Hi, we need our own steered drive wheel for the new guided vehicle: one unit that bolts underneath, carries its share, drives, brakes and steers. Bought ones arrive late and never fit our frame. We'd build about 600 a year, and I want parts and labour under €2,200 each. We're a machine shop with gear cutting and grinding, and a foundry nearby. Two fitters assemble with a bench press and an oven, and our plastics moulder takes nothing thicker than 8 mm.

The wheel carries 700 kg. I want 1 m/s, 500 N of pull all day and 1,500 N for starts and ramps. With the power off it must hold against 1,500 N at the floor. It has to steer at least 110° each way from straight ahead, do a quarter turn in 2 s while standing loaded, and know its angle at switch-on. The vehicle has 48 V and its drivers are already chosen, for a 750 W traction motor and a 400 W steering motor. Floors are indoor, dry and dusty. A worn tread must be replaceable without scrapping the rest of the wheel.

The frame is fixed. Its mounting face is 260 mm above the floor, give or take 3, with a 170 mm hole and twelve M8 screws coming down on a 193 mm circle. All leads go up through that hole and have 800 mm of free run above it. Apart from them, nothing may stand more than 20 mm above the face. Everything has to swing inside a 450 mm circle and, the wheel itself aside, stay 25 mm off the floor. Keep it under 40 kg so that one person can fit it with the small lift table.

## Design

**What the wheel must do**

The load is 700 kg, or 6,870 N. For the structure I add a side push of half that, 3,435 N at the floor, for tight turns and floor joints.

Steering on the spot is a scrubbing case. With friction of 0.7 over a tread patch about 61 x 40 mm, the mean arm is near 20 mm, so the wheel needs 0.7 x 6,870 x 0.02 = 96 N m.

**Fitting under a 260 mm face**

A vertical traction motor with bevel gears would stand far more than 20 mm above the mounting face. The motor therefore lies on the wheel's axis. A motor, inline gearbox and brake all on one side would reach about 34 + 90 + 63 + 50 = 237 mm from the steering axis, past the 225 allowed. So the servo sits on one side, the brake on the other, and the gears in between, in the wheel and its bracket.

The height adds up as 205 of wheel, 4 of air, 7.2 of bracket, 9.8 of base plate and 37 up to the chassis face, 263 in all. That fixes the wheel at 205 mm. The load presses the tread by about 2 mm, so a face drawn at 260 would come down to 258 and leave only 1 mm for wear above the lowest allowed, 257. From 263 it comes down to 261 and leaves 4.

The steering motor could stand on the vehicle, but that needs a second mounting there. It rides on the swivelling part instead, and its pinion walks round a toothed ring bolted to the chassis. The leads twist in either case, and 110° each way doesn't justify a slip ring.

**A ratio between speed and pull**

At 205 mm, 1 m/s is 93 rpm, so a 3,000 rpm servo allows at most 32:1. A pull of 500 N is 51 N m, which from 2.39 N m at 90% efficiency needs at least 24:1. Two planetary stages of 5 and 5.67 give 28.33:1.

The second stage fills the wheel. Its 102 internal teeth are cut in the rim, and three planets reach them through windows in a standing hub. A standing ring with a turning carrier would have to fit inside the 110 mm bearing bores, with higher tooth forces. The rim's 68 mm is used up: 18 of teeth, two bearings of 16, two gaps of 2 and two seals of 7. The first stage therefore goes into the bracket's bore.

Rated torque is 2.39 x 28.33 x 0.9 = 61 N m, taken as 60, with a peak of 180. The 8 N m spring-applied brake sits on the fast shaft and holds 8 x 28.33 = 227 N m at the wheel. Losses add to a held load, so the gears can see about 227 / 0.9 = 252; their strength and life must be worked out before release.

**Carrying 700 kg on one leg**

A fork's second leg would shut the wheel in, so that it couldn't be drawn out sideways. The hub is therefore bolted to one leg, on the brake side. The two 6822 bearings have their centres 38 mm apart. Each takes 3.4 kN of weight, and the side push adds 3,435 x 0.1025 / 0.038 = 9.3 kN. That makes 12.7 kN against a rating of 28.

The leg is weakest beside its cable way, 190 mm above the floor. Taken as a slab 90 x 23, it sees about 1,030 N m and 130 MPa, around half the yield of a common ductile iron.

The cost aim settles the bracket's process. Milled from solid it would start as 152 x 148 x 193 mm, or 34 kg of steel. At 600 a year a sand-casting pattern is the better spend, and machining is left for faces, seats, bores and threads. The casting needs draft, rounded corners and open pockets.

**The steering joint**

One row of 36 balls of 10 mm on a 158 mm circle takes weight and tilting together. Weight gives 6,870 / 36 / sin 45° = 270 N a ball, and the tilting from the side push adds about 840 N at the worst one. The rings are 42CrMo4 with hardened, ground raceways. Balls go in through a plugged hole in the inner ring.

A 30-tooth pinion on the 108-tooth ring, behind a bought 80:1 gearbox, gives 288:1. That is 62°/s and 1.27 x 288 x 0.91 = 333 N m, over three times the scrubbing torque. The surplus is for a wheel caught against a floor joint. The driver is limited to 380 N m. With about 3% lost in the mesh that is 109 at the gearbox, which is rated at 110. Buying the gearbox also serves the price.

A striker under the fixed ring serves three purposes: target for the home sensor, cam for two limit switches that trip near 129°, and hard stop at 138°. A multi-turn absolute encoder reads the ring through its own 20-tooth pinion.

**A tread the moulder can't make**

The tread is 24.4 mm thick, three times the moulder's limit. It is turned from cast polyurethane tube, 93 Shore A, warmed, shrunk over five shallow grooves in the rim and bonded. A worn one is cut off and the rim is used again.

**Other pieces and how they are made**

- Planets, carrier, sun shaft and steering pinion are 16MnCr5, turned, hobbed, case-hardened and ground. Each hobbed shoulder needs run-out.
- Rim and fixed ring gear are 42CrMo4 with broached teeth, so their bores are open at both ends.
- Hub, hub collar and motor flange are turned C45.
- The base plate is laser-cut S355, ground on both faces.
- Brake adapter, star plate and sensor holder are aluminium.
- Servos, gearbox, brake, encoder, switches, sensor, bearings and rotary shaft seals are bought.

**Leads that twist**

Most leads rise as one bundle on the motor's side. The brake's lead climbs on its own side. Both cross the bracket's spigot in a 30 mm channel and leave through a rubber bush on the steering axis. Clips in the channel keep twist off the outlets. At the hard stop, 138° over 800 mm is 173° a metre, so the leads are torsion cable rated for 180.

**Assembly and service**

1. Gears go into the hub, and the hub slides into the rim, where the mesh can be seen.
2. Hub and first-stage cartridge enter the bracket from opposite sides, and eight M6 screws draw them together.
3. The sun shaft, motor flange, servo, counter plate and brake follow.
4. The equipped base plate is lowered on, then the steering drive and slewing ring are fitted.
5. Leads, bush and star plate come last.

The traction servo comes off with four screws once its leads are freed. For a new tread the unit comes off the vehicle and the leads are freed. The home sensor, brake, counter plate, sun shaft and cartridge come out, and the wheel leaves with its hub toward the motor side.

**Check against the brief**

One need is missed: the model still lacks the brake's hand release, called for below.

- 700 kg: to be tested. The leg and the wheel bearings hold a single peak by calculation; fatigue at the leg's cast corners is still to be worked out, and the bracket's thin head over the wheel still needs a stress sum and a load test.
- 1 m/s: met, 106 rpm is 1.14 m/s.
- Pull: 180 / 0.1025 = 1,756 N at the peak and 60 / 0.1025 = 585 N continuous, both at the tread. The tread's own rolling drag comes off these, so both targets are to be tested. Continuous pull has only 85 N for it, 1.2% of the load; polyurethane often takes more, and the ratio must then rise toward 32:1.
- Holding: met, 227 / 0.1025 = 2,210 N.
- Steering angle: met, 129° each way before a switch trips.
- Quarter turn in 2 s: 90° takes 1.45 s at full speed; to be tested under load.
- Angle at switch-on: met by the absolute encoder.
- 48 V, 750 W and 400 W: met by the motors. Brake, encoder and home sensor need 24 V, which the buyer must confirm.
- Mounting: met in height for up to 4 mm of wear; the spigot, drawn at the hole's own 170, still needs clearance. The face is at 263 with a new tread, about 261 under load and 257 when worn. The bush stands 9 above it.
- Leads in 800 mm: met, with little twist in hand.
- 450 mm circle: met, about 406 over the steering servo's leads.
- 25 mm off the floor: met with a new tread, 31 at the brake's lead, or about 29 under load. After 4 mm of wear it is about 25, with nothing in hand, so the lead's height must be measured on a loaded unit.
- 40 kg: estimated at 36, to be weighed.
- Tread: met, the rim and gears are kept.
- Bench press and oven: tread and pinion go on hot; the press forces aren't worked out yet.
- Dust: wheel gears and ball race are sealed. The steering teeth are open and need cleaning and grease, at an interval still to be set.
- €2,200: not costed; quotes and shop hours must be added up first. The cast bracket, bought gearbox and reusable rim serve it.

Weak spots, the first three still open:

- The steering gearbox has only 1% in hand at peak. The driver's limit must come down: at 333 N m the gearbox sees 95.
- The hard stop has no buffer and relies on the switches. The blow at full speed must be calculated, and a buffer added if the parts can't take it.
- The two ring screws nearest the traction servo have only about 8 mm of thread in the bracket, to be checked against stripping.
- The shrunk pinion overhangs the gearbox bolts, so a socket can't reach them.

The worst one, also open: the brake has no hand release, so a dead vehicle needs 24 V before it can be pushed, and someone pinned by it couldn't be freed. Before any unit goes out, the brake must be bought with a hand release that springs back and can be pulled from the vehicle's edge; its way across the steering joint, where 138° of twist mustn't lift the brake, its room inside the 450 mm circle and its price have to be worked out.

design.py (build123d, millimetres) builds the pieces and their assembly, and ends with product, the parts list, where each made piece names the folder of its shop programs. Its other words: bodies: what moves as one, the first standing still; joins: how the copies of a body hold; joints: a tree, each at 0 in the pose drawn; stops: copies that meet at the end of a range; couples: gears, screws, belts and cables; followers: pushed along until they touch; springs: their two ends; cables: drawn only; order: each copy with the way it comes from, and how far; show: about six seconds of the product at work; stands: false if it is held, hung or bolted down; mounted: what a wall, door or bench holds; planet: wheels on a carrier; part_of: the larger machine; carries: the load of its use; yearly: how many are made in a year; spec: the ratings, loads, sizes and flows of such a product; drives: what moves each axis; tools: tool points with their payload; unit: two parts of one bought reducer or screw; tolerances: datums, sizes and fits that matter, by piece. Part 1 of 3:

FILE: design.py
"""AGV steering drive wheel, horizontal type: wheel 205 x 68, 700 kg, 750 W traction, 400 W steering.

z is the steering axis and x the wheel's axis, with the brake at +x. Pieces of the slewing ring are built about z with
their heights above the floor; pieces on the axle are built about z with their stations from the wheel's middle.
"""
import math
from typing import NamedTuple

from build123d import *


class Gear(NamedTuple):
    module: float
    teeth: int
    inner: bool = False

    @property
    def pitch(self):
        return self.module * self.teeth

    @property
    def tip(self):
        return self.pitch + (-2 if self.inner else 2) * self.module

    @property
    def backlash(self):
        """What each gear's teeth are thinned by: room for the centres' errors and for the quench."""
        return max(0.04 * self.module, 0.06)


class Holes(NamedTuple):
    """Holes along z from the face `start` to `end`. kind: drill, ream or tap. sink: a counterbore's diameter, depth and, if it has one, chamfer."""
    at: list
    d: float
    start: float
    end: float
    kind: str = "drill"
    through: bool = False
    sink: tuple = ()


class Groove(NamedTuple):
    """A turned groove in a round face of diameter `face`, down to `floor`, from z = low on."""
    face: float
    floor: float
    low: float
    width: float


class Circlip(NamedTuple):
    """DIN 471 on a shaft, DIN 472 in a bore."""
    d: float
    groove: float
    t: float
    lug: float
    back: float
    hole: float
    gap: float

    def seat(self, low):
        return Groove(self.d, self.groove, low, self.t + 0.1)


class Key(NamedTuple):
    """DIN 6885 A, with the depths of its keyways in shaft and hub."""
    b: float
    length: float
    in_shaft: float
    in_hub: float


class Clip(NamedTuple):
    """A P-clip for leads of d across, which lie `reach` from its screw."""
    d: float
    reach: float

    @property
    def loop(self):
        return self.d / 2 + CLIP_LINER + CLIP_T


class Servo(NamedTuple):
    frame: float
    length: float
    holes: float
    spigot: float
    shaft: float
    key: Key


def polar(r, angle):
    return r * math.cos(math.radians(angle)), r * math.sin(math.radians(angle))


def circle_of(d, count, first=0.0, about=(0, 0)):
    return [(about[0] + x, about[1] + y) for x, y in (polar(d / 2, first + 360 * k / count) for k in range(count))]


def turned_by(angle, points):
    (c, s) = polar(1, angle)
    return [(c * x - s * y, s * x + c * y, *rest) for x, y, *rest in points]


def square_of(side):
    return circle_of(side * math.sqrt(2), 4, 45)


# ---- Standard parts
THREAD_PITCH = {2.5: 0.45, 3: 0.5, 4: 0.7, 5: 0.8, 6: 1, 8: 1.25}
CLEARANCE = {2.5: 2.9, 3: 3.4, 4: 4.5, 5: 5.5, 6: 6.6, 8: 9}
CAP_HEAD = {2.5: (4.5, 2), 3: (5.5, 2.5), 4: (7, 3), 5: (8.5, 4), 6: (10, 5), 8: (13, 6)}  # ISO 4762: head, key
DRILL_POINT, RUN_OUT = 140, 3  # a blind thread is drilled RUN_OUT pitches deeper
SLIP, PUSH = 0.04, 0.02  # off the shaft: a pilot's play, and that of a journal whose bearing ring stands still under the load (g6)
TIGHT = 0.012  # a bearing's journal, over size (k5)
PRESS, SNUG = 0.03, 0.02  # under size: a pressed hub, a pin's hole and a wheel bearing's seat (N7); a needle cup's seat (N6)
DOWEL_D, DOWEL_L = 5, 16  # ISO 2338; one clocks the hub and one the base plate
SPRING_PIN_D, SPRING_PIN_L, SPRING_PIN_WALL, SPRING_PIN_CHAMFER, SPRING_PIN_SLOT = 4, 16, 0.8, 0.75, 0.48  # ISO 8752, as fitted
CLIP_14 = Circlip(14, 13.4, 1, 3.5, 2.1, 1.7, 3.3)
CLIP_15 = Circlip(15, 14.3, 1, 3.6, 2.2, 1.7, 3.3)
CLIP_22 = Circlip(22, 21, 1.2, 4.2, 2.8, 2, 3.6)
CLIP_30 = Circlip(30, 28.6, 1.5, 5, 3.5, 2, 4.2)
CLIP_35 = Circlip(35, 37, 1.5, 5.4, 3.4, 2.5, 6.8)
CLIP_47 = Circlip(47, 49.5, 1.75, 6.4, 4.4, 2.5, 7.3)
KEY_5, KEY_6 = Key(5, 16, 3, 2.3), Key(6, 20, 3.5, 2.8)
B6822, B6906, B6202 = (110, 140, 16), (30, 47, 9), (15, 35, 11)  # ball bearings: bore, outside, width
HK0808, HK1616 = (8, 12, 8), (16, 22, 16)  # needle bearings
WHEEL_SEAL, SHAFT_SEAL = (120, 140, 7), (15, 26, 7)  # lip seals of type A, on ground lands
FIRST_WASHER, SECOND_WASHER = (8, 14, 0.5), (16.1, 29, 1)  # thrust washers of the planets
ORING_BORE, ORING_CORD, ORING_GROOVE = 87.6, 1.5, 2.1  # O-rings in the bracket's bore, as stretched on their grooves
MOTOR_ORING, COUNTER_ORING, SCREW_ORING, SQUEEZED = (64, 2), (56, 2), (7, 1.5), 0.8  # between faces: bore and cord, and what is left of the cord
CLIP_W, CLIP_T, CLIP_LINER = 12, 0.8, 1.5
BUNDLE_CLIP, REAR_CLIP, STEER_CLIP, BRAKE_CLIP = Clip(20, 18), Clip(15, 14.5), Clip(13, 14), Clip(6, 11.5)
CLIP_THREAD = Holes([(0, 0)], 5, 0, -11, "tap")  # under a clip's seat

# ---- Main sizes
WHEEL_D, WHEEL_W, TREAD_EDGE = 205, 68, 3.5
AXLE = WHEEL_D / 2
CHASSIS = 263  # the face that bolts to the vehicle, with a new tread and no load: 2 go as the tread is pressed, and 4 are for wear
PLATE_TOP, PLATE_T = 226, 9.8  # the base plate: 10 thick, ground on both faces
PLATE_LOW = PLATE_TOP - PLATE_T

# ---- Slewing ring. Sections list (diameter, z, chamfer) from the bottom up.
RING_GEAR, PINION_GEAR, FEEDBACK_GEAR = Gear(2, 108), Gear(2, 30), Gear(2, 20)
RING_LOW, RING_TEETH_TOP, RING_TOP, INNER_TOP = 234, 257, 266, 262
FACE_D, CHASSIS_SPIGOT, RING_BORE, CENTRE_BORE = 209, 170, 160, 110
BALL_D, BALL_CIRCLE, BALL_Z, BALLS = 10, 158, 246, 36  # 5 of steel lies between the raceway and the screws' counterbores
RACE_R, RACE_PLAY = 5.3, 0.015  # each raceway is a pointed arch, touching the balls at 45 degrees
SEAL_LAND, INNER_D, LAND_OFFSET, SEAL_HEIGHTS, SEAL_ROOT, SEAL_FLOOR = 150, 156, 8, (236.5, 257.5), 2, 164  # each lip bends outward as it is fitted, and stays on its land
OUTER_OUTSIDE = [(RING_GEAR.tip, RING_LOW, 1), (RING_GEAR.tip, RING_TEETH_TOP, 2), (FACE_D, RING_TEETH_TOP), (FACE_D, CHASSIS, 1),
                 (CHASSIS_SPIGOT, CHASSIS), (CHASSIS_SPIGOT, RING_TOP, 0.8)]
OUTER_INSIDE = [(RING_BORE, RING_LOW, 0.4), (RING_BORE, INNER_TOP, 0.4), (RING_BORE + 2, INNER_TOP), (RING_BORE + 2, RING_TOP, 0.8)]
SEAL_GROOVES = [Groove(RING_BORE, SEAL_FLOOR, z - SEAL_ROOT / 2, SEAL_ROOT) for z in SEAL_HEIGHTS]
INNER_OUTSIDE = [(SEAL_LAND, PLATE_TOP, 0.8), (SEAL_LAND, BALL_Z - LAND_OFFSET), (INNER_D, BALL_Z - LAND_OFFSET, 0.5),
                 (INNER_D, BALL_Z + LAND_OFFSET, 0.5), (SEAL_LAND, BALL_Z + LAND_OFFSET), (SEAL_LAND, INNER_TOP, 0.5)]
INNER_INSIDE = [(CENTRE_BORE, PLATE_TOP, 1), (CENTRE_BORE, INNER_TOP, 0.5)]
CHASSIS_CIRCLE, STAR_CIRCLE = 193, 125
CHASSIS_HOLES = Holes(circle_of(CHASSIS_CIRCLE, 12, 15), 8, CHASSIS, CHASSIS - 12, "tap")
RING_BOLTS = circle_of(130, 8, 22.5)
RING_BOLT_HOLES = Holes(RING_BOLTS, CLEARANCE[8], INNER_TOP, PLATE_TOP, through=True, sink=(14, 9, 0.7))
STAR_HOLES = Holes(circle_of(STAR_CIRCLE, 4), 8, INNER_TOP, INNER_TOP - 11, "tap")
ARROW = [(91, -2), (97, -2), (97, -4), (102, 0), (97, 4), (97, 2), (91, 2)]  # engraved: straight ahead and astern
ARROW_ANGLES, ARROW_LINE, ARROW_DEPTH = (90, 270), 1, 0.3
PLUG_ANGLE, PLUG_D, PLUG_END, PLUG_FLOOR, PLUG_GROOVE = 135, 12, 76.5, 73.6, 12  # the balls' filling hole
PLUG_PIN_R, PLUG_PIN_D, PLUG_PIN_L = 63, 4, 30
PLUG_PIN_HOLE = Holes([polar(PLUG_PIN_R, PLUG_ANGLE)], PLUG_PIN_D - PRESS, PLATE_TOP, PLATE_TOP + PLUG_PIN_L + 1, "ream")
SPACER_D, SPACER_L, SPACER_HOLE, SPACER_CUP = 8, 6, 3, 5.05
STAR_T, STAR_TIP, STAR_WAIST, STAR_BORE = 5, 10, 47.5, 74
BUSH_D, BUSH_BORE, BUSH_LIP, BUSH_EDGE = 86, 56, 5, 3.5

# ---- Striker, home sensor and limit switches
HOME = 240  # plan angle of striker and sensor when the wheel runs straight
STRIKER_IN, STRIKER_OUT, STRIKER_END, STRIKER_LOW, STRIKER_HALF, STRIKER_DWELL = 89.5, 103.5, 98, 222.5, 19, 11
STRIKER_BOLTS = [polar(CHASSIS_CIRCLE / 2, a) for a in (-6.3, 6.3)]
STRIKER_THREADS = Holes(STRIKER_BOLTS, 6, RING_LOW, STRIKER_LOW, "tap", True)
STRIKER_HOLES = Holes(turned_by(HOME, STRIKER_BOLTS), CLEARANCE[6], CHASSIS, RING_LOW, through=True, sink=(11.5, 9.8))
STRIKER_DOWEL, STRIKER_DOWEL_L = 8, 20  # takes the stop's 4 kN in shear, and keeps the home edge in its place
STRIKER_DOWEL_HOLE = Holes([(CHASSIS_CIRCLE / 2, 0)], STRIKER_DOWEL, RING_LOW, STRIKER_LOW, "ream", True)
RING_DOWEL_HOLE = Holes(turned_by(HOME, STRIKER_DOWEL_HOLE.at), STRIKER_DOWEL - PRESS, RING_LOW, STRIKER_LOW + STRIKER_DOWEL_L, "ream")
SENSOR_R, SENSOR_D, SENSOR_TOP, SENSOR_NUT_T, SENSOR_LOW, SENSOR_PLUG_LOW = 101, 12, STRIKER_LOW - 2, 6, 180, 145  # M12 x 1
HOLDER_IN, HOLDER_STEP, HOLDER_W, HOLDER_NOSE, HOLDER_LOW, HOLDER_SHELF = 78.5, 87, 32, 14, 199, 208
HOLDER_BOLTS = [(82.5, -10), (82.5, 10)]
HOLDER_THREADS = Holes(HOLDER_BOLTS, 4, PLATE_LOW, PLATE_LOW - 9, "tap")
SENSOR_HOLE = Holes([(SENSOR_R, 0)], 12.2, HOLDER_SHELF, HOLDER_LOW, through=True)
NECK, NECK_HALF, WING_HALF = HOME - 180, 23, 42  # the plate's neck is the hard stop; a wing lies on each side of it
STEER_RANGE = 180 - NECK_HALF - STRIKER_HALF
SWITCH_R, SWITCH_W, SWITCH_L, SWITCH_T, SWITCH_SCREWS = 121.5, 17, 26, 8.5, [(0, -6.5), (0, 6.5)]
LEVER_PIVOT, LEVER_ROLLER, ROLLER_D, LEVER_SWING = (-10.5, -10), (-19, 8), 4.8, 14  # the striker pushes the roller in by 3.1
WIRE_PITCH, WIRE_D, SLOT_R, SLOT_L, SLOT_W = 5, 1.8, 137, 16, 6

# ---- Base plate and what hangs on it
PLATE_D, NOTCH_R, CABLE_NOTCH, CABLE_NOTCH_W = 174, 106, 64, 30
WING_TOP, WING_OUT, WING_END, WING_STEP = 221, 148, -15, 14
PINION_ANGLE, FEEDBACK_ANGLE, GEARBOX_TURN = 50, 84, 5
PINION_AT = polar((RING_GEAR.pitch + PINION_GEAR.pitch) / 2, PINION_ANGLE)
FEEDBACK_AT = polar((RING_GEAR.pitch + FEEDBACK_GEAR.pitch) / 2, FEEDBACK_ANGLE)
GEARBOX_RATIO, GEARBOX_D, GEARBOX_NOSE_D, GEARBOX_SPIGOT, GEARBOX_CIRCLE, GEARBOX_SHAFT = 80, 84, 82, 60, 70, 22
GEARBOX_LOW, GEARBOX_FLANGE_T, GEARBOX_SEAM, GEARBOX_TOP = 145, 12, 197, 227.5
GEARBOX_THREADS = Holes(circle_of(GEARBOX_CIRCLE, 4), 6, PLATE_LOW, PLATE_LOW - 14, "tap")
PINION_LOW, PINION_TOP, PINION_FLOOR, PINION_HUB, PINION_RECESS = 229, 255, 250, 46, 39
PINION_OUTSIDE = [(PINION_HUB, PINION_LOW, 0.5), (PINION_HUB, RING_LOW), (PINION_GEAR.tip, RING_LOW, 0.5), (PINION_GEAR.tip, PINION_TOP, 0.5)]
PINION_BORE = GEARBOX_SHAFT - PRESS  # ground to suit its shaft, and shrunk on at 200 C, its tempering heat: the grip alone passes 200 N m against a peak of 106, and the key only backs it up
PINION_INSIDE = [(PINION_BORE, PINION_LOW, 0.5), (PINION_BORE, PINION_FLOOR, 0.3), (PINION_RECESS, PINION_FLOOR), (PINION_RECESS, PINION_TOP, 0.3)]
ENCODER_D, ENCODER_LOW, ENCODER_PILOT, ENCODER_SHAFT, ENCODER_FLAT, ENCODER_PAD = 48, 175, 20, 8, 0.5, 24
ENCODER_THREADS = Holes(circle_of(40, 3, FEEDBACK_ANGLE - 15), 3, PLATE_LOW, PLATE_LOW - 9, "tap")  # all three clear of the ring gear
FEEDBACK_LOW, FEEDBACK_TOP, FEEDBACK_HUB, SET_SCREW_D, SET_SCREW_Z = 226.5, 244, 20, 4, 230
FEEDBACK_OUTSIDE = [(FEEDBACK_HUB, FEEDBACK_LOW, 0.5), (FEEDBACK_HUB, RING_LOW), (FEEDBACK_GEAR.tip, RING_LOW, 0.5), (FEEDBACK_GEAR.tip, FEEDBACK_TOP, 0.5)]
FEEDBACK_INSIDE = [(ENCODER_SHAFT, FEEDBACK_LOW, 0.4), (ENCODER_SHAFT, FEEDBACK_TOP, 0.4)]
WINGS = [(NECK - WING_HALF, 1), (NECK + WING_HALF, -1)]  # plan angle, and the side on which the neck lies
PLATE_DOWEL, PLATE_DOWEL_PLAY = [(0, 65)], 0.1  # the spigot centres the plate, and the dowel only clocks it
PLATE_SEATS = [((0, 0), CENTRE_BORE), (PINION_AT, GEARBOX_SPIGOT), (FEEDBACK_AT, ENCODER_PILOT)]
PLATE_HOLES = [
    Holes(RING_BOLTS, CLEARANCE[8], PLATE_TOP, PLATE_LOW, through=True),
    Holes(circle_of(GEARBOX_CIRCLE, 4, GEARBOX_TURN, PINION_AT), CLEARANCE[6], PLATE_TOP, PLATE_LOW, through=True),
    Holes(turned_by(HOME, HOLDER_BOLTS), CLEARANCE[4], PLATE_TOP, PLATE_LOW, through=True),
    Holes([(FEEDBACK_AT[0] + x, FEEDBACK_AT[1] + y) for x, y in ENCODER_THREADS.at], CLEARANCE[3], PLATE_TOP, PLATE_LOW, through=True),
    Holes([p for angle, _ in WINGS for p in turned_by(angle, [(SWITCH_R + x, y) for x, y in SWITCH_SCREWS])], 2.5, WING_TOP, PLATE_LOW, "tap", True),
    Holes(PLATE_DOWEL, DOWEL_D + PLATE_DOWEL_PLAY, PLATE_TOP, PLATE_LOW, "ream", True),
]

# ---- Servos: the face is z = 0, the shaft points to +z, the terminal box lies at +y
DRIVE_SERVO = Servo(80, 63, 63.64, 70, 19, KEY_6)  # 80 frame: 4 holes on a circle of 90
STEER_SERVO = Servo(85, 65, 69.6, 73, 14, KEY_5)  # 86 frame: 4 holes at 69.6 square
SERVO_SPEED = 3000 * 6  # 3000 rpm, in degrees a second
SERVO_FLANGE, SERVO_SPIGOT_L, SERVO_SHAFT_L, SERVO_KEY_Z, SERVO_NOTCH, SERVO_CORNER = 7.5, 3, 30, 18.5, 14, 7
SERVO_SEAMS, SERVO_RIBS = (14, 26), (9.5, 12.5, 15.5)  # seams from the back; cooling grooves from the middle of a side
BOX_W, BOX_H, BOX_L, BOX_OUTLET = 44, 16, 26, 11
ROTOR_D, STATOR_FRONT, STATOR_BACK = 41, 10, 17

# ---- Bracket
PARTING, FRONT, BOSS_IN, BOSS_OUT, DRAFT = 44, 80, 38, 64, 1.2  # x of the leg's two faces and of its boss's
BOSS_D, BOSS_BORE, RELIEF_D, LEG_HALF, ARCH_Z = 115, 90, 115.5, 61.5, 186
HEAD_PLAN = [(-72, 28), (-28, 72.5), (PARTING, 74), (FRONT, 55)]  # half of the plan, from the tail to the front
TAIL_LOW, WHEEL_ROOM, CORNER_R = 203.5, 106.5, 91
SLOPE_LOW = 116  # where the boss's face runs out to the front at 45 degrees
SPIGOT_TOP, SPIGOT_WALL, SPIGOT_FLOOR, SPIGOT_CORNER = 237.5, 4.5, 214, 4.5
CHANNEL_W, BRIDGE_FROM, BRIDGE_TO, NOTCH_CORNER = CABLE_NOTCH_W, -32, 50, 6.5
POCKET_IN, POCKET_OUT, POCKET_TOP, POCKET_ARC, POCKET_DEPTH, CAST_R = 21, 50.5, 210, 72, 13, 3
BRACKET_THREADS = [Holes([p for p in RING_BOLTS if p[0] > PARTING], 8, PLATE_LOW, PLATE_LOW - 16, "tap"),  # blind in the leg, through in the head
                   Holes([p for p in RING_BOLTS if p[0] < PARTING], 8, PLATE_LOW, ARCH_Z, "tap", True)]
PLATE_DOWEL_HOLE = Holes(PLATE_DOWEL, DOWEL_D - PRESS, PLATE_LOW, PLATE_LOW - DOWEL_L / 2, "ream")
HUB_BOLTS, HUB_DOWEL = circle_of(100, 8), [polar(50, 112.5)]
BOSS_HOLES = [Holes(HUB_BOLTS, CLEARANCE[6], BOSS_IN, BOSS_OUT, through=True), Holes(HUB_DOWEL, DOWEL_D, BOSS_IN, BOSS_IN + 9, "ream")]
FLAT_Y, FLAT_TOP = 58, GEARBOX_LOW + GEARBOX_FLANGE_T + 3  # the leg's rear edge is milled to clear the steering drive by 2
CLIP_X, CLIP_Z, CLIP_SEAT, CLIP_SEAT_D = -12, 209, 71, 16  # seat of the cable clip on the rear face
REAR_CLIP_SEAT = Plane((CLIP_X, CLIP_SEAT, CLIP_Z), x_dir=(0, 0, 1), z_dir=(0, 1, 0))
CHANNEL_CLIPS, CLIP_BOSS_D = [(-18, -20.5), (24, 21)], 11  # two clips hang into the channel from bosses in the spigot
CHANNEL_THREADS = CLIP_THREAD._replace(at=CHANNEL_CLIPS, start=SPIGOT_TOP, end=SPIGOT_TOP + CLIP_THREAD.end)

# ---- Wheel and its two gear stages, 5 x 5.67 = 28.33 to 1
SUN_1, PLANET_1, RING_1 = Gear(1, 18), Gear(1, 27), Gear(1, 72, True)
SUN_2, PLANET_2, RING_2 = Gear(1.25, 18), Gear(1.25, 42), Gear(1.25, 102, True)
ORBIT_1, ORBIT_2, PLANET_2_FIRST = (SUN_1.pitch + PLANET_1.pitch) / 2, (SUN_2.pitch + PLANET_2.pitch) / 2, 15
RIM_D, RIM_SHOULDER, RIM_HALF, TEETH_HALF, BEARING_IN = 156, 132, WHEEL_W / 2, 9, 11
BEARING_OUT, RIM_SEAT = BEARING_IN + B6822[2], B6822[1] - PRESS
RIM_OUTSIDE = [(RIM_D, -RIM_HALF, 0.5), (RIM_D, RIM_HALF, 0.5)]
RIB_D, RIB_W, RIBS, BOND_LINE = RIM_D - 1.4, 4, range(-24, 25, 12), 0.1  # the tread's ribs lie in grooves of the rim, whose knurl keys the adhesive
RIM_GROOVES = [Groove(RIM_D, RIB_D - 2 * BOND_LINE, z - RIB_W / 2 - BOND_LINE, RIB_W + 2 * BOND_LINE) for z in RIBS]
TYRE_OUTSIDE, TYRE_BORE = [(WHEEL_D, -RIM_HALF), (WHEEL_D, RIM_HALF)], RIM_D + 2 * BOND_LINE
TYRE_SIDE = [(RIB_D, RIBS[-1] + RIB_W / 4), (TYRE_BORE, RIBS[-1] + RIB_W / 2), (TYRE_BORE, RIM_HALF, 0.5)]
TYRE_INSIDE = [(d, -z, *edge) for d, z, *edge in reversed(TYRE_SIDE)] + TYRE_SIDE
TYRE_GROOVES = [Groove(RIB_D, TYRE_BORE, z + RIB_W / 2, RIBS.step - RIB_W) for z in RIBS[:-1]]
RIM_SIDE = [(RING_2.tip, TEETH_HALF, 0.5), (RIM_SHOULDER, TEETH_HALF), (RIM_SHOULDER, BEARING_IN), (RIM_SEAT, BEARING_IN), (RIM_SEAT, RIM_HALF, 1)]
RIM_INSIDE = [(d, -z, *edge) for d, z, *edge in reversed(RIM_SIDE)] + RIM_SIDE
DISC_D, DISC_IN, HUB_NOSE, HUB_PILOT, CARRIER_ROOM = 140, 35, 45, 48, 66
HUB_BORE = 44  # the carrier's circlip needs 40.5 to be spread
HUB_JOURNAL, HUB_SHOULDER, END_FLOAT = B6822[0] - PUSH, 114, 0.1
HUB_END, SHOULDER_HALF = -BEARING_OUT - END_FLOAT, BEARING_IN - END_FLOAT
CARRIER_BEARING, CARRIER_BACK, CARRIER_STEP = 23, 36.5, 33
CARRIER_SHOULDER = CARRIER_BEARING + B6906[2]
HUB_OUTSIDE = [(HUB_JOURNAL, HUB_END, 1), (HUB_JOURNAL, -SHOULDER_HALF), (HUB_SHOULDER, -SHOULDER_HALF, 0.3), (HUB_SHOULDER, SHOULDER_HALF, 0.3), (HUB_JOURNAL, SHOULDER_HALF),
               (HUB_JOURNAL, BOSS_IN, 0.8), (BOSS_BORE - SLIP, BOSS_IN), (BOSS_BORE - SLIP, HUB_NOSE, 0.8)]
HUB_INSIDE = [(HUB_PILOT, HUB_END, 0.5), (HUB_PILOT, HUB_END + 3.5), (HUB_BORE, HUB_END + 3.5), (HUB_BORE, CARRIER_BEARING), (B6906[1], CARRIER_BEARING),
              (B6906[1], CARRIER_BACK - 0.5, 0.5), (CARRIER_ROOM, CARRIER_BACK - 0.5), (CARRIER_ROOM, HUB_NOSE, 0.5)]
HUB_GROOVES = [Groove(BOSS_BORE - SLIP, ORING_BORE, BOSS_IN + 2.5, ORING_GROOVE), CLIP_47.seat(CARRIER_SHOULDER)]
# The collar is the brake-side seal's land and guard. It is pressed on flush with the hub's face once the seal is home, and the bracket backs it.
COLLAR_BORE = HUB_JOURNAL - PRESS - SNUG
COLLAR_OUTSIDE = [(WHEEL_SEAL[0], -HUB_END, 0.8), (WHEEL_SEAL[0], DISC_IN), (DISC_D, DISC_IN, 0.5), (DISC_D, BOSS_IN, 0.5)]
COLLAR_INSIDE = [(COLLAR_BORE, -HUB_END, 0.5), (COLLAR_BORE, BOSS_IN, 0.3)]
WINDOW_W, WINDOW_HALF, WINDOW_FLOOR, WINDOW_R, PIN_2_L = 66, 9.6, 13, 8.5, 45
FLANGE_BOLTS = circle_of(95, 4)
HUB_THREADS = Holes(HUB_BOLTS, 6, BOSS_IN, BOSS_IN - 12, "tap")
HUB_DOWEL_HOLE = Holes(HUB_DOWEL, DOWEL_D - PRESS, BOSS_IN, BOSS_IN - DOWEL_L / 2, "ream")
HUB_END_THREADS = Holes(FLANGE_BOLTS, 6, HUB_END, HUB_END + 11, "tap", sink=(SCREW_ORING[0] + 2 * SCREW_ORING[1], SQUEEZED * SCREW_ORING[1]))
HUB_PIN_HOLES = Holes(circle_of(2 * ORBIT_2, 3, PLANET_2_FIRST), HK1616[0] - PRESS, HUB_END, HUB_END + PIN_2_L + 1, "ream")  # the motor flange shuts the pins in
KNOCK_OUT_HOLES = Holes(HUB_PIN_HOLES.at, 5, HUB_NOSE, HUB_PIN_HOLES.end, through=True)  # they vent the pins' holes, and take a drift
PLANET_2_HALF, PLANET_2_SEAT = TEETH_HALF, HK1616[1] - SNUG
WASHER_RECESS, WASHER_FLOOR = SECOND_WASHER[1] + 0.1, WINDOW_HALF - END_FLOAT - SECOND_WASHER[2]  # each thrust washer is greased into a recess of its planet
PLANET_2_OUTSIDE = [(PLANET_2.tip, -PLANET_2_HALF, 0.5), (PLANET_2.tip, PLANET_2_HALF, 0.5)]
PLANET_2_SIDE = [(PLANET_2_SEAT, WASHER_FLOOR, 0.4), (WASHER_RECESS, WASHER_FLOOR), (WASHER_RECESS, PLANET_2_HALF, 0.1)]
PLANET_2_INSIDE = [(d, -z, *edge) for d, z, *edge in reversed(PLANET_2_SIDE)] + PLANET_2_SIDE
CARRIER_D, CARRIER_BORE, CARRIER_NECK, CARRIER_JOURNAL, PLANET_1_W, PIN_1_L = 61, 13, 19, 19.5, 9, 24
PLANET_1_LOW = HUB_NOSE + FIRST_WASHER[2] + END_FLOAT
CHEEK_LOW, CHEEK_TOP = PLANET_1_LOW + PLANET_1_W + FIRST_WASHER[2] + END_FLOAT, CARRIER_BACK + PIN_1_L
CHEEK_BORE, CHEEK_POCKET = 24, 32
CHEEK_OUTSIDE = [(CARRIER_D, HUB_NOSE, 0.3), (CARRIER_D, CHEEK_TOP, 0.5)]
CHEEK_INSIDE = [(CHEEK_BORE, HUB_NOSE, 0.3), (CHEEK_BORE, CHEEK_TOP, 1)]
SUN_2_END = 5  # the neck beyond the teeth lets a hob of 46 run out short of the circlip's shoulder
CARRIER_OUTSIDE = [(SUN_2.tip, -TEETH_HALF, 0.5), (SUN_2.tip, SUN_2_END, 0.5), (CARRIER_NECK, SUN_2_END), (CARRIER_NECK, CARRIER_JOURNAL),
                   (B6906[0] + TIGHT, CARRIER_JOURNAL, 0.5), (B6906[0] + TIGHT, CARRIER_SHOULDER), (CARRIER_STEP, CARRIER_SHOULDER), (CARRIER_STEP, CARRIER_BACK),
                   (CARRIER_D, CARRIER_BACK, 0.5), (CARRIER_D, HUB_NOSE, 0.5)]
CARRIER_INSIDE = [(CARRIER_BORE, -TEETH_HALF), (CARRIER_BORE, HUB_NOSE, 0.5)]
CARRIER_GROOVE = CLIP_30.seat(CARRIER_BEARING - CLIP_30.t - 0.1)
PINS_1 = circle_of(2 * ORBIT_1, 3)
CARRIER_PIN_HOLES = Holes(PINS_1, HK0808[0] - PRESS, HUB_NOSE, CARRIER_BACK, "ream", True)
CHEEK_HOLES = Holes(PINS_1, HK0808[0] - PRESS, CHEEK_LOW, CHEEK_TOP, "ream", True)
PLANET_1_OUTSIDE = [(PLANET_1.tip, 0, 0.4), (PLANET_1.tip, PLANET_1_W, 0.4)]
PLANET_1_INSIDE = [(HK0808[1] - SNUG, 0, 0.3), (HK0808[1] - SNUG, PLANET_1_W, 0.3)]

# ---- Brake side: fixed ring, adapter, through shaft, counter plate, brake
BRAKE_D, ADAPTER_IN, ADAPTER_OUT, COUNTER_OUT, BRAKE_END = 114, 59, 87, 99, 155
SHAFT_BEARING, COUNTER_PILOT, COUNTER_IN = 68, 60, 85
SHAFT_BEARING_END, ADAPTER_RECESS = SHAFT_BEARING + B6202[2], COUNTER_IN - SQUEEZED * COUNTER_ORING[1]
FIXED_LOW, FIXED_TOP, FIXED_DOWELS = HUB_NOSE + 0.5, ADAPTER_IN, circle_of(82, 4, 2.5)  # clear of the hub, so that the screws clamp only the bracket
FIXED_OUTSIDE = [(BOSS_BORE - SLIP, FIXED_LOW, 0.8), (BOSS_BORE - SLIP, FIXED_TOP, 0.5)]
FIXED_INSIDE = [(RING_1.tip, FIXED_LOW, 0.4), (RING_1.tip, FIXED_TOP, 0.4)]
# The ring's dowels are spring pins, with their slots along the load: they give to the holes' errors, and spare the thin wall behind the hard teeth
FIXED_HOLES = Holes(FIXED_DOWELS, SPRING_PIN_D, FIXED_TOP, FIXED_LOW, "ream", True)
ADAPTER_OUTSIDE = [(BOSS_BORE - SLIP, ADAPTER_IN, 0.5), (BOSS_BORE - SLIP, BOSS_OUT), (BRAKE_D, BOSS_OUT, 0.4), (BRAKE_D, ADAPTER_OUT, 0.3)]
ADAPTER_INSIDE = [(CARRIER_ROOM, ADAPTER_IN, 0.5), (CARRIER_ROOM, BOSS_OUT - 1), (B6202[1] - 5, BOSS_OUT - 1, 0.5), (B6202[1] - 5, SHAFT_BEARING), (B6202[1], SHAFT_BEARING),
                  (B6202[1], ADAPTER_RECESS, 0.5), (COUNTER_PILOT, ADAPTER_RECESS), (COUNTER_PILOT, ADAPTER_OUT, 0.5)]
ADAPTER_GROOVES = [Groove(BOSS_BORE - SLIP, ORING_BORE, ADAPTER_IN + 1.6, ORING_GROOVE), CLIP_35.seat(SHAFT_BEARING_END)]
BRAKE_BOLTS = circle_of(90, 4, 22.5)
ADAPTER_BOLT_HOLES = Holes(HUB_BOLTS, CLEARANCE[6], ADAPTER_OUT, BOSS_OUT, through=True, sink=(10.5, 9))
ADAPTER_THREADS = Holes(BRAKE_BOLTS, 5, ADAPTER_OUT, ADAPTER_OUT - 15, "tap")
ADAPTER_DOWEL_HOLES = Holes(FIXED_DOWELS, SPRING_PIN_D, ADAPTER_IN, ADAPTER_IN + SPRING_PIN_L / 2, "ream")
COUNTER_OUTSIDE = [(COUNTER_PILOT - SLIP, COUNTER_IN, 0.5), (COUNTER_PILOT - SLIP, ADAPTER_OUT), (BRAKE_D, ADAPTER_OUT, 0.3), (BRAKE_D, COUNTER_OUT, 0.3)]
COUNTER_INSIDE = [(SHAFT_SEAL[1], COUNTER_IN, 0.8), (SHAFT_SEAL[1], COUNTER_IN + 7.5), (22, COUNTER_IN + 7.5), (22, COUNTER_OUT - 2), (34, COUNTER_OUT - 2), (34, COUNTER_OUT, 0.3)]
COUNTER_HOLES = Holes(BRAKE_BOLTS, CLEARANCE[5], COUNTER_OUT, ADAPTER_OUT, through=True)
LINING_D, LINING_T, ARMATURE_T, AIR_GAP, BRAKE_HUB_D, BRAKE_HUB_L, BRAKE_BORE, SLEEVE_D = 79, 7, 6, 0.3, 28, 20, 14, 9
MAGNET_IN = COUNTER_OUT + LINING_T + ARMATURE_T + AIR_GAP
COIL_IN, COIL_OUT, COIL_L, BRAKE_SPRINGS, BRAKE_SPRING_D, BRAKE_SPRING_DEPTH = 53, 78, 26, circle_of(42, 6), 7, 18
BAND_BORE, BAND_END, BEAD_H, GLAND_ANGLE, GLAND_Z, GLAND_H = 110, 118.5, 1.2, 240, 140, 2.5
COVER_D, COVER_IN, COVER_BOSS, COVER_BOSS_H, COVER_DOME = 108, 151, 48, 1.2, 2.5
COVER_BOLTS = circle_of(99.5, 6, 30)
COVER_HOLES = Holes(COVER_BOLTS, CLEARANCE[2.5], BRAKE_END, COVER_IN, through=True, sink=(4.8, 2.6))
COVER_THREADS = Holes(COVER_BOLTS, 2.5, COVER_IN, COVER_IN - 8, "tap")
BRAKE_BOLT_HOLES = Holes(BRAKE_BOLTS, CLEARANCE[5], COVER_IN, COUNTER_OUT, through=True, sink=(9.5, 7))
SHAFT_START, SHAFT_END = -24, COUNTER_OUT + BRAKE_HUB_L + 3
# A greased involute spline passes the motor's peak at 12 MPa. It also carries the shaft's end, and lets motor and shaft lie 0.1 out of line
SPLINE, SPLINE_HUB, SPLINE_BORE, SPLINE_END = Gear(0.6, 18), Gear(0.6, 18, True), 10.2, -10
SHAFT_NECK = Groove(SPLINE.tip, 9, SPLINE_END, 12)  # the hob's run-out
SHAFT_OUTSIDE = [(SPLINE.tip, SHAFT_START, 1), (SPLINE.tip, PLANET_1_LOW), (SUN_1.tip, PLANET_1_LOW, 0.5), (SUN_1.tip, SHAFT_BEARING, 0.3),
                 (B6202[0] + TIGHT, SHAFT_BEARING), (B6202[0] + TIGHT, COUNTER_OUT - 1.5), (BRAKE_BORE, COUNTER_OUT), (BRAKE_BORE, SHAFT_END, 0.5)]
SHAFT_GROOVES = [CLIP_15.seat(SHAFT_BEARING_END), CLIP_14.seat(COUNTER_OUT + BRAKE_HUB_L)]
BRAKE_KEY = (KEY_5, BRAKE_BORE, COUNTER_OUT + BRAKE_HUB_L / 2)  # key, shaft diameter, middle

# ---- Motor side: flange and coupling
MOTOR_FACE, FLANGE_DISC_OUT, FLANGE_BLANK, FLANGE_BORE = -56, -39, 108, 40
FLANGE_RECESS_D, SPIGOT_FACE = MOTOR_ORING[0] + 2 * MOTOR_ORING[1], MOTOR_FACE + SERVO_SPIGOT_L  # the O-ring lies ahead of the servo's spigot
FLANGE_RECESS = SPIGOT_FACE + SQUEEZED * MOTOR_ORING[1]
FLANGE_OUTSIDE = [(FLANGE_BLANK, MOTOR_FACE, 0.5), (FLANGE_BLANK, FLANGE_DISC_OUT), (DISC_D, FLANGE_DISC_OUT, 0.5), (DISC_D, -DISC_IN, 0.5), (WHEEL_SEAL[0], -DISC_IN),
                  (WHEEL_SEAL[0], HUB_END, 0.8), (HUB_PILOT - 2 * SLIP, HUB_END), (HUB_PILOT - 2 * SLIP, HUB_END + 3, 0.5)]
FLANGE_INSIDE = [(DRIVE_SERVO.spigot, MOTOR_FACE, 0.3), (DRIVE_SERVO.spigot, SPIGOT_FACE + 0.3), (FLANGE_RECESS_D, SPIGOT_FACE + 0.3), (FLANGE_RECESS_D, FLANGE_RECESS),
                 (FLANGE_BORE, FLANGE_RECESS, 0.8), (FLANGE_BORE, HUB_END + 3, 0.5)]
FLANGE_HOLES = Holes(FLANGE_BOLTS, CLEARANCE[6], FLANGE_DISC_OUT, HUB_END, through=True, sink=(11, 4.5))
FLANGE_THREADS = Holes(square_of(DRIVE_SERVO.holes), 6, MOTOR_FACE, MOTOR_FACE + 11, "tap")
# The coupling stops on the end of the motor's shaft, is keyed and screwed fast there, and has no bearing of its own
COUPLING_D, COUPLING_START, COUPLING_WEB, COUPLING_END, COUPLING_SCREW_Z = 32, -48, MOTOR_FACE + SERVO_SHAFT_L, -11, -39
COUPLING_OUTSIDE = [(COUPLING_D, COUPLING_START, 0.5), (COUPLING_D, COUPLING_END, 1)]
COUPLING_INSIDE = [(DRIVE_SERVO.shaft, COUPLING_START, 0.5), (DRIVE_SERVO.shaft, COUPLING_WEB), (SPLINE_BORE, COUPLING_WEB), (SPLINE_BORE, COUPLING_END, 1)]
COUPLING_GROOVE = Groove(DRIVE_SERVO.shaft, 26, COUPLING_WEB - 3, 3)  # the broach's run-out


# ---- Features that many pieces share
def chamfered(corners):
    """The (radius, z) points of a closed half section whose corners are (diameter, z[, chamfer])."""
    points, out = [Vector(c[0] / 2, c[1]) for c in corners], []
    for k, (corner, p) in enumerate(zip(corners, points)):
        ends = [p + (q - p).normalized() * corner[2] for q in (points[k - 1], points[(k + 1) % len(points)])] if len(corner) > 2 else [p]
        out += [(e.X, e.Y) for e in ends]
    return out


def half_section(outside, inside=None):
    inside = inside or [(0, outside[0][1]), (0, outside[-1][1])]
    with BuildSketch(Plane.XZ) as section:
        Polygon(*chamfered(outside + inside[::-1]), align=None)
    return section.sketch


def band(d0, d1, z0, z1):
    """The half section of a plain ring."""
    return half_section([(max(d0, d1), z0), (max(d0, d1), z1)], [(min(d0, d1), z0), (min(d0, d1), z1)])


def cut_grooves(*grooves):
    for g in grooves:
        revolve(band(g.floor, g.face + math.copysign(0.2, g.face - g.floor), g.low, g.low + g.width), Axis.Z, mode=Mode.SUBTRACT)


def drill_of(holes):
    """Diameter and depth of the drilled part: a tap drill runs on past a blind thread."""
    depth = abs(holes.end - holes.start)
    if holes.kind == "tap":
        pitch = THREAD_PITCH[holes.d]
        return round(holes.d - pitch, 1 if holes.d > 3 else 2), depth + (0 if holes.through else RUN_OUT * pitch)
    if holes.kind == "ream":
        return round(holes.d - 0.2, 1), depth + (0 if holes.through else 1)
    return holes.d, depth


def cut_holes(*patterns, plane=Plane.XY):
    for h in patterns:
        way, (core, deep), depth = math.copysign(1, h.end - h.start), drill_of(h), abs(h.end - h.start)
        steps = [(h.sink[0], 0), h.sink[:2], (h.d, h.sink[1])] if h.sink else [(h.d, 0)]
        if len(h.sink) > 2:
            steps[:1] = [(h.sink[0] + 2 * h.sink[2], 0), (h.sink[0], h.sink[2])]
        steps += [(h.d, depth)] + ([(core, depth), (core, deep)] if deep > depth else [])
        tip = deep + (0 if h.through else core / 2 / math.tan(math.radians(DRILL_POINT / 2)))
        with BuildPart() as tool:
            revolve(half_section([(d, h.start + way * z) for d, z in steps], [(0, h.start), (0, h.start + way * tip)]), Axis.Z)
        add([plane * Pos(x, y) * tool.part for x, y in h.at], mode=Mode.SUBTRACT)


def tooth_arcs(gear):
    """Three-point arcs round an involute gear of 20 degrees, with a tooth (of an inner gear: a gap) on +x."""
    m, r, alpha = gear.module, gear.pitch / 2, math.radians(20)
    base, step = r * math.cos(alpha), 360 / gear.teeth
    thick = math.pi * m / 2 + (gear.backlash if gear.inner else -gear.backlash)
    involute = lambda a: math.tan(a) - a
    half = lambda at: math.degrees(thick / (2 * r) + involute(alpha) - involute(math.acos(min(base / at, 1))))
    low, top = (r - 1.1 * m, r + m) if gear.inner else (r - 0.95 * m, r + 1.1 * m)
    crest, root = (r + 1.25 * m, low) if gear.inner else (top, r - 1.25 * m)
    flank = [(at, half(at)) for at in (low, (low + top) / 2, top)]
    tooth = [[(at, -a) for at, a in flank], [(top, -half(top)), (crest, 0), (top, half(top))], flank[::-1], [flank[0], (root, step / 2), (low, step - half(low))]]
    return [[polar(at, k * step + a) for at, a in arc] for k in range(gear.teeth) for arc in tooth]


def cut_teeth(gear, low, top):
    outline = Wire([Edge.make_three_point_arc(*[(x, y, low) for x, y in arc]) for arc in tooth_arcs(gear)])
    gaps = Face(outline) if gear.inner else Face(Wire.make_circle(gear.tip / 2 + gear.module, Plane.XY.offset(low)), [outline])
    extrude(gaps, top - low, dir=(0, 0, 1), mode=Mode.SUBTRACT)


def cut_hub_keyway(key, bore, low, top):
    with Locations((0, 0, low)):
        Box(bore / 2 + key.in_hub, key.b, top - low, align=(Align.MIN, Align.CENTER, Align.MIN), mode=Mode.SUBTRACT)


def key_seat(key, shaft, middle):
    """Where a key lies on the +x side of a shaft along z."""
    return Plane((shaft / 2 - key.in_shaft, 0, middle), x_dir=(0, 0, 1), z_dir=(1, 0, 0))


def cut_shaft_keyway(key, shaft, middle):
    with BuildSketch(key_seat(key, shaft, middle)) as slot:
        SlotOverall(key.length, key.b)
    extrude(slot.sketch, key.b, mode=Mode.SUBTRACT)


def rounded_outline(corners, plane=Plane.XY):
    """A face through (x, y[, corner radius]) points."""
    with BuildSketch(plane) as outline:
        Polygon(*[c[:2] for c in corners], align=None)
        for x, y, radius in (c for c in corners if len(c) > 2):
            fillet(outline.vertices().sort_by_distance((x, y))[0], radius)
    return outline.sketch


def race_arch(way, radius=RACE_R):
    """Two three-point arcs in (radius, z): the raceway from the balls' circle outward (way 1) or inward (-1)."""
    shift = (RACE_R - BALL_D / 2 - RACE_PLAY) / math.sqrt(2)
    mouth, apex = math.degrees(math.acos(shift / radius)), math.degrees(math.asin(shift / radius))
    point = lambda angle, side: (BALL_CIRCLE / 2 + way * (polar(radius, angle)[0] - shift), BALL_Z + side * (polar(radius, angle)[1] - shift))
    return [[point(a, -1) for a in (mouth, 45, apex)], [point(a, 1) for a in (apex, 45, mouth)]]


def cut_raceway(way):
    lower, upper = race_arch(way)
    with BuildSketch(Plane.XZ) as arch:
        with BuildLine():
            ThreePointArc(*lower)
            ThreePointArc(*upper)
            Line(upper[-1], lower[0])
        make_face()
    revolve(arch.sketch, Axis.Z, mode=Mode.SUBTRACT)


# ---- Slewing ring
def make_outer_ring():
    with BuildPart() as ring:
        revolve(half_section(OUTER_OUTSIDE, OUTER_INSIDE), Axis.Z)
        cut_raceway(1)
        cut_grooves(*SEAL_GROOVES)
        cut_holes(CHASSIS_HOLES, STRIKER_HOLES, RING_DOWEL_HOLE)
        with BuildSketch(Plane.XY.offset(CHASSIS)):
            for angle in ARROW_ANGLES:
                corners = turned_by(angle, ARROW)
                for a, b in zip(corners, corners[1:] + corners[:1]):
                    SlotCenterPoint(((a[0] + b[0]) / 2, (a[1] + b[1]) / 2), b, ARROW_LINE)
        extrude(amount=-ARROW_DEPTH, mode=Mode.SUBTRACT)
        cut_teeth(RING_GEAR, RING_LOW, RING_TEETH_TOP)
    return ring.part


def make_inner_ring():
    with BuildPart() as ring:
        revolve(half_section(INNER_OUTSIDE, INNER_INSIDE), Axis.Z)
        cut_raceway(-1)
        cut_holes(RING_BOLT_HOLES, STAR_HOLES, PLUG_PIN_HOLE)
        with BuildSketch(Plane((0, 0, BALL_Z), z_dir=(*polar(1, PLUG_ANGLE), 0))):
            Circle(PLUG_D / 2)
        extrude(amount=BALL_CIRCLE / 2, mode=Mode.SUBTRACT)
    return ring.part


PLUG_OUTSIDE = [(PLUG_D - SLIP, CENTRE_BORE / 2 + 0.5, 0.5), (PLUG_D - SLIP, PLUG_END, 0.3)]


def make_filling_plug():
    """Along z, measured from the steering axis; its end is relieved, so that no ball bears on it."""
    with BuildPart() as plug:
        revolve(half_section(PLUG_OUTSIDE), Axis.Z)
        with Locations((0, 0, PLUG_FLOOR + PLUG_GROOVE / 2)):
            Cylinder(PLUG_GROOVE / 2, 2 * PLUG_D, rotation=(0, 90, 0), mode=Mode.SUBTRACT)
        with Locations((0, 0, PLUG_PIN_R)):
            Cylinder(PLUG_PIN_D / 2, 2 * PLUG_D, rotation=(90, 0, 0), mode=Mode.SUBTRACT)
    return plug.part


def make_ball_spacer():
    to_ball = BALL_CIRCLE / 2 * math.sin(math.pi / BALLS)
    with BuildPart() as spacer:
        with BuildSketch(Plane.XZ):
            Polygon((SPACER_HOLE / 2, -SPACER_L / 2), (SPACER_D / 2 - 0.1, -SPACER_L / 2), (SPACER_D / 2, 0),
                    (SPACER_D / 2 - 0.1, SPACER_L / 2), (SPACER_HOLE / 2, SPACER_L / 2), align=None)
            with Locations((0, -to_ball), (0, to_ball)):
                Circle(SPACER_CUP, mode=Mode.SUBTRACT)
        revolve(axis=Axis.Z)
    return spacer.part


# The outer ring's groove squeezes the root by a fifth; the lip leans outward and presses 0.5 on the inner ring
SEAL_HALF = SEAL_ROOT / SQUEEZED / 2
SEAL_SECTION = [(SEAL_FLOOR / 2 + 0.03, -SEAL_HALF), (SEAL_FLOOR / 2 + 0.03, SEAL_HALF), (RING_BORE / 2, SEAL_HALF), (SEAL_LAND / 2 - 0.5, 1.8),
                (SEAL_LAND / 2 - 0.5, 1), (RING_BORE / 2 - 0.5, -0.4), (RING_BORE / 2, -SEAL_HALF)]


def make_slewing_seal():
    with BuildPart() as seal:
        with BuildSketch(Plane.XZ):
            Polygon(*SEAL_SECTION, align=None)
        revolve(axis=Axis.Z)
    return seal.part


def star_outline():
    tip, reach = STAR_CIRCLE / 2, STAR_WAIST - STAR_TIP
    centre = (tip**2 - reach**2) / (tip * math.sqrt(2) - 2 * reach)  # of the hollow side, which is tangent to both tips
    touch = Vector(tip, 0) + (Vector(polar(centre, 45)) - Vector(tip, 0)).normalized() * STAR_TIP
    with BuildSketch() as outline:
        with BuildLine():
            for angle in range(0, 360, 90):
                ThreePointArc(*turned_by(angle, [(touch.X, -touch.Y), (tip + STAR_TIP, 0), (touch.X, touch.Y)]))
                ThreePointArc(*turned_by(angle, [(touch.X, touch.Y), polar(STAR_WAIST, 45), (touch.Y, touch.X)]))
        make_face()
    return outline.sketch


def make_star_plate():
    with BuildPart() as star:
        with BuildSketch():
            add(star_outline())
            Circle(STAR_BORE / 2, mode=Mode.SUBTRACT)
            with Locations(STAR_HOLES.at):
                Circle(CLEARANCE[8] / 2, mode=Mode.SUBTRACT)
        extrude(amount=STAR_T)
    return star.part


def make_cable_bush():
    half = STAR_T / 2 + BUSH_LIP
    side = [(STAR_BORE / 2, STAR_T / 2), (BUSH_D / 2, STAR_T / 2, 1), (BUSH_D / 2, half, BUSH_EDGE), (BUSH_BORE / 2, half, 0.8)]
    with BuildPart() as bush:
        revolve(rounded_outline([(r, -z, *edge) for r, z, *edge in reversed(side)] + side, Plane.XZ), Axis.Z)
    return bush.part


def make_striker():
    with BuildPart() as striker:
        with BuildSketch(Plane.XY.offset(STRIKER_LOW)):
            with BuildLine():
                ThreePointArc(*[polar(STRIKER_IN, a) for a in (-STRIKER_HALF, 0, STRIKER_HALF)])
                ThreePointArc(*[polar(STRIKER_OUT, a) for a in (-STRIKER_DWELL, 0, STRIKER_DWELL)])
                for side in (-1, 1):  # a flat end for the hard stop, and a ramp for the switch's roller
                    Polyline(polar(STRIKER_IN, side * STRIKER_HALF), polar(STRIKER_END, side * STRIKER_HALF), polar(STRIKER_OUT, side * STRIKER_DWELL))
            make_face()
        extrude(amount=RING_LOW - STRIKER_LOW)
        cut_holes(STRIKER_THREADS, STRIKER_DOWEL_HOLE)
    return striker.part


# ---- Base plate and steering drive
def tangent_point(point, centre, radius, side):
    """Where a line from the point touches a circle; side 1 leaves the circle on its left."""
    away = Vector(point) - Vector(centre)
    x, y = polar(radius, math.degrees(math.atan2(away.Y, away.X) + side * math.acos(radius / away.length)))
    return centre[0] + x, centre[1] + y

def plate_outline():
    """A ring, a neck, a lobe round gearbox and encoder, and a wing on each side."""
    wing = [(NOTCH_R, WING_STEP), (NOTCH_R, WING_END), (WING_OUT - 1, WING_END), (WING_OUT + 3, WING_STEP)]
    right, left = [turned_by(angle, [(r, side * t) for r, t in wing]) for angle, side in WINGS]
    stops = [(polar(PLATE_D / 2 - 5, NECK + side * NECK_HALF), polar(NOTCH_R, NECK + side * NECK_HALF)) for side in (-1, 1)]
    crown = polar(Vector(FEEDBACK_AT).length + ENCODER_PAD, FEEDBACK_ANGLE)
    with BuildSketch() as outline:
        Circle(PLATE_D / 2)
        with Locations(PINION_AT):
            Circle(GEARBOX_NOSE_D / 2)
        Polygon(*stops[0], *right, tangent_point(right[3], PINION_AT, GEARBOX_NOSE_D / 2, 1), tangent_point(crown, PINION_AT, GEARBOX_NOSE_D / 2, -1),
                crown, *left[::-1], *stops[1][::-1], align=None)
        inside = [polar(PLATE_D / 2, NECK + side * NECK_HALF) for side in (-1, 1)] + [stop[1] for stop in stops]
        for points, radius in (([right[2], left[2]], 8), ([right[1], left[1]], 3), ([crown], 25), (inside, 2.2)):
            fillet([outline.vertices().sort_by_distance(p)[0] for p in points], radius)
    return outline.sketch


def make_base_plate():
    with BuildPart() as plate:
        with BuildSketch(Plane.XY.offset(PLATE_LOW)):
            add(plate_outline())
            RectangleRounded(2 * CABLE_NOTCH, CABLE_NOTCH_W, 3, mode=Mode.SUBTRACT)
            for at, d in PLATE_SEATS:
                with Locations(at):
                    Circle(d / 2, mode=Mode.SUBTRACT)
            with Locations(*[Location(polar(SLOT_R, angle), angle + 90) for angle, _ in WINGS]):
                SlotOverall(SLOT_L, SLOT_W, mode=Mode.SUBTRACT)
        extrude(amount=PLATE_TOP - PLATE_LOW)
        with BuildSketch(Plane.XY.offset(WING_TOP)):  # the wings are thinned, so that the switches lie under the ring gear
            step = [(NOTCH_R - 5, WING_STEP), (NOTCH_R - 5, WING_END - 1), (WING_OUT + 5, WING_END - 1), (WING_OUT + 5, WING_STEP)]
            for angle, side in WINGS:
                Polygon(*turned_by(angle, [(r, side * t) for r, t in step][::side]), align=None)
        extrude(amount=PLATE_TOP - WING_TOP, mode=Mode.SUBTRACT)
        cut_holes(*PLATE_HOLES)
    return plate.part


def make_sensor_holder():
    heel = [(HOLDER_IN, HOLDER_W / 2), (HOLDER_IN, -HOLDER_W / 2)]
    shoulders = [(HOLDER_STEP, -HOLDER_W / 2), (HOLDER_STEP, HOLDER_W / 2)]
    with BuildPart() as holder:
        with BuildSketch(Plane.XY.offset(HOLDER_LOW)):
            Polygon(*heel, shoulders[0], *[tangent_point(p, (SENSOR_R, 0), HOLDER_NOSE, side) for p, side in zip(shoulders, (1, -1))], shoulders[1], align=None)
            with Locations((SENSOR_R, 0)):
                Circle(HOLDER_NOSE)
        extrude(amount=HOLDER_SHELF - HOLDER_LOW)
        with BuildSketch(Plane.XY.offset(HOLDER_SHELF)):
            Polygon(*heel, *shoulders, align=None)
        extrude(amount=PLATE_LOW - HOLDER_SHELF)
        cut_holes(HOLDER_THREADS, SENSOR_HOLE)
    return holder.part


def make_steering_pinion():
    with BuildPart() as pinion:
        revolve(half_section(PINION_OUTSIDE, PINION_INSIDE), Axis.Z)
        cut_hub_keyway(KEY_6, GEARBOX_SHAFT, PINION_LOW, PINION_FLOOR)
        cut_teeth(PINION_GEAR, RING_LOW, PINION_TOP)
    return pinion.part


def make_feedback_pinion():
    with BuildPart() as pinion:
        revolve(half_section(FEEDBACK_OUTSIDE, FEEDBACK_INSIDE), Axis.Z)
        cut_holes(Holes([(0, SET_SCREW_Z)], SET_SCREW_D, FEEDBACK_HUB / 2, 0, "tap", True), plane=Plane.YZ)
        cut_teeth(FEEDBACK_GEAR, RING_LOW, FEEDBACK_TOP)
    return pinion.part


# ---- Bracket
AXLE_PLANE = Plane.YZ.shift_origin((0, 0, AXLE))  # z along the axle, x along +y
REAR_PLANE = Plane((0, 0, 0), x_dir=(1, 0, 0), z_dir=(0, 1, 0))


def side_pocket(side):
    """One of the two cast pockets in the leg's front."""
    corners = [(POCKET_IN, AXLE), (POCKET_OUT, AXLE), (POCKET_OUT, POCKET_TOP - 3), (POCKET_OUT - 6, POCKET_TOP + 1), (POCKET_IN, POCKET_TOP + 1)]
    with BuildPart() as pocket:
        with BuildSketch(Plane.YZ.offset(FRONT)) as mouth:
            Polygon(*[(side * y, z) for y, z in corners][::side], align=None)
            with Locations((0, AXLE)):
                Circle(POCKET_ARC, mode=Mode.SUBTRACT)
            fillet(mouth.vertices(), CAST_R + 1)
        extrude(amount=-POCKET_DEPTH, taper=2)
        fillet(pocket.faces().sort_by(Axis.X)[0].edges(), CAST_R)
    return pocket.part


def bracket_casting(top=PLATE_LOW, boss_in=BOSS_IN, boss_out=BOSS_OUT):
    """The cast faces, drawn along x from the leg's inner face; the three arguments place the faces that are machined."""
    tail, slope = HEAD_PLAN[0][0], math.tan(math.radians(DRAFT))
    half = [(HEAD_PLAN[2][1] + 5, top + 5), (HEAD_PLAN[2][1] + 5, ARCH_Z), (LEG_HALF, ARCH_Z, 5), (BOSS_D / 2, AXLE)]
    plan = [(x, y, CAST_R) if x != PARTING else (x, y) for x, y in HEAD_PLAN]
    with BuildPart() as casting:
        with BuildSketch(Plane.YZ.offset(PARTING)):  # the leg, and the head above it
            add(rounded_outline([(-y, *rest) for y, *rest in half] + half[::-1]))
            with Locations((0, AXLE)):
                Circle(BOSS_D / 2)
        extrude(amount=FRONT - PARTING, taper=DRAFT)
        with BuildSketch(Plane.XZ):  # the head, which reaches over the wheel
            Polygon((PARTING, ARCH_Z), (PARTING, top), (tail, top), (tail, TAIL_LOW), align=None)
        extrude(amount=FRONT, both=True)
        room = [(PARTING, AXLE), (PARTING, AXLE + WHEEL_ROOM, CAST_R), (tail - 1, AXLE + WHEEL_ROOM + slope * (PARTING - tail)), (tail - 1, AXLE)]
        revolve(rounded_outline(room, Plane.XZ), Axis((0, 0, AXLE), (1, 0, 0)), mode=Mode.SUBTRACT)
        with BuildSketch(AXLE_PLANE.offset(PARTING)):
            Circle(BOSS_D / 2)
        extrude(amount=boss_in - PARTING, taper=DRAFT)
        extrude(rounded_outline([(x, -y, *r) for x, y, *r in plan] + plan[::-1]), top, dir=(0, 0, 1), mode=Mode.INTERSECT)
        with BuildSketch(Plane.XZ):  # the front corners fall away under the base plate
            Polygon((CORNER_R - 10, PLATE_LOW + 10), (CORNER_R + 15, PLATE_LOW - 15), (CORNER_R + 15, PLATE_LOW + 10), align=None)
        revolve(axis=Axis.Z, mode=Mode.SUBTRACT)
        with BuildSketch(Plane.XZ):  # the boss's face, and its run-out to the front
            Polygon((boss_out, 0), (FRONT + 1, 0), (FRONT + 1, SLOPE_LOW + FRONT + 1 - BOSS_OUT), (boss_out, SLOPE_LOW + boss_out - BOSS_OUT), align=None)
        extrude(amount=FRONT, both=True, mode=Mode.SUBTRACT)
        add([side_pocket(side) for side in (-1, 1)], mode=Mode.SUBTRACT)
        with BuildSketch(Plane.YZ.offset(FRONT)):  # the cable way on the brake's side
            with Locations((0, ARCH_Z)):
                RectangleRounded(CHANNEL_W + 1, 2 * (top - ARCH_Z), CAST_R + 1, align=(Align.CENTER, Align.MIN))
        extrude(amount=BRIDGE_TO - FRONT, taper=2, mode=Mode.SUBTRACT)
    return casting.part


def spigot_pockets():
    with BuildSketch() as pockets:
        Circle(CENTRE_BORE / 2 - SPIGOT_WALL)
        Rectangle(CENTRE_BORE, CHANNEL_W + 2 * SPIGOT_WALL, mode=Mode.SUBTRACT)
        Rectangle(SPIGOT_WALL, CENTRE_BORE, mode=Mode.SUBTRACT)
        with Locations(CHANNEL_CLIPS):
            Circle(CLIP_BOSS_D / 2, mode=Mode.SUBTRACT)
        fillet(pockets.vertices(), SPIGOT_CORNER)
    return pockets.sketch
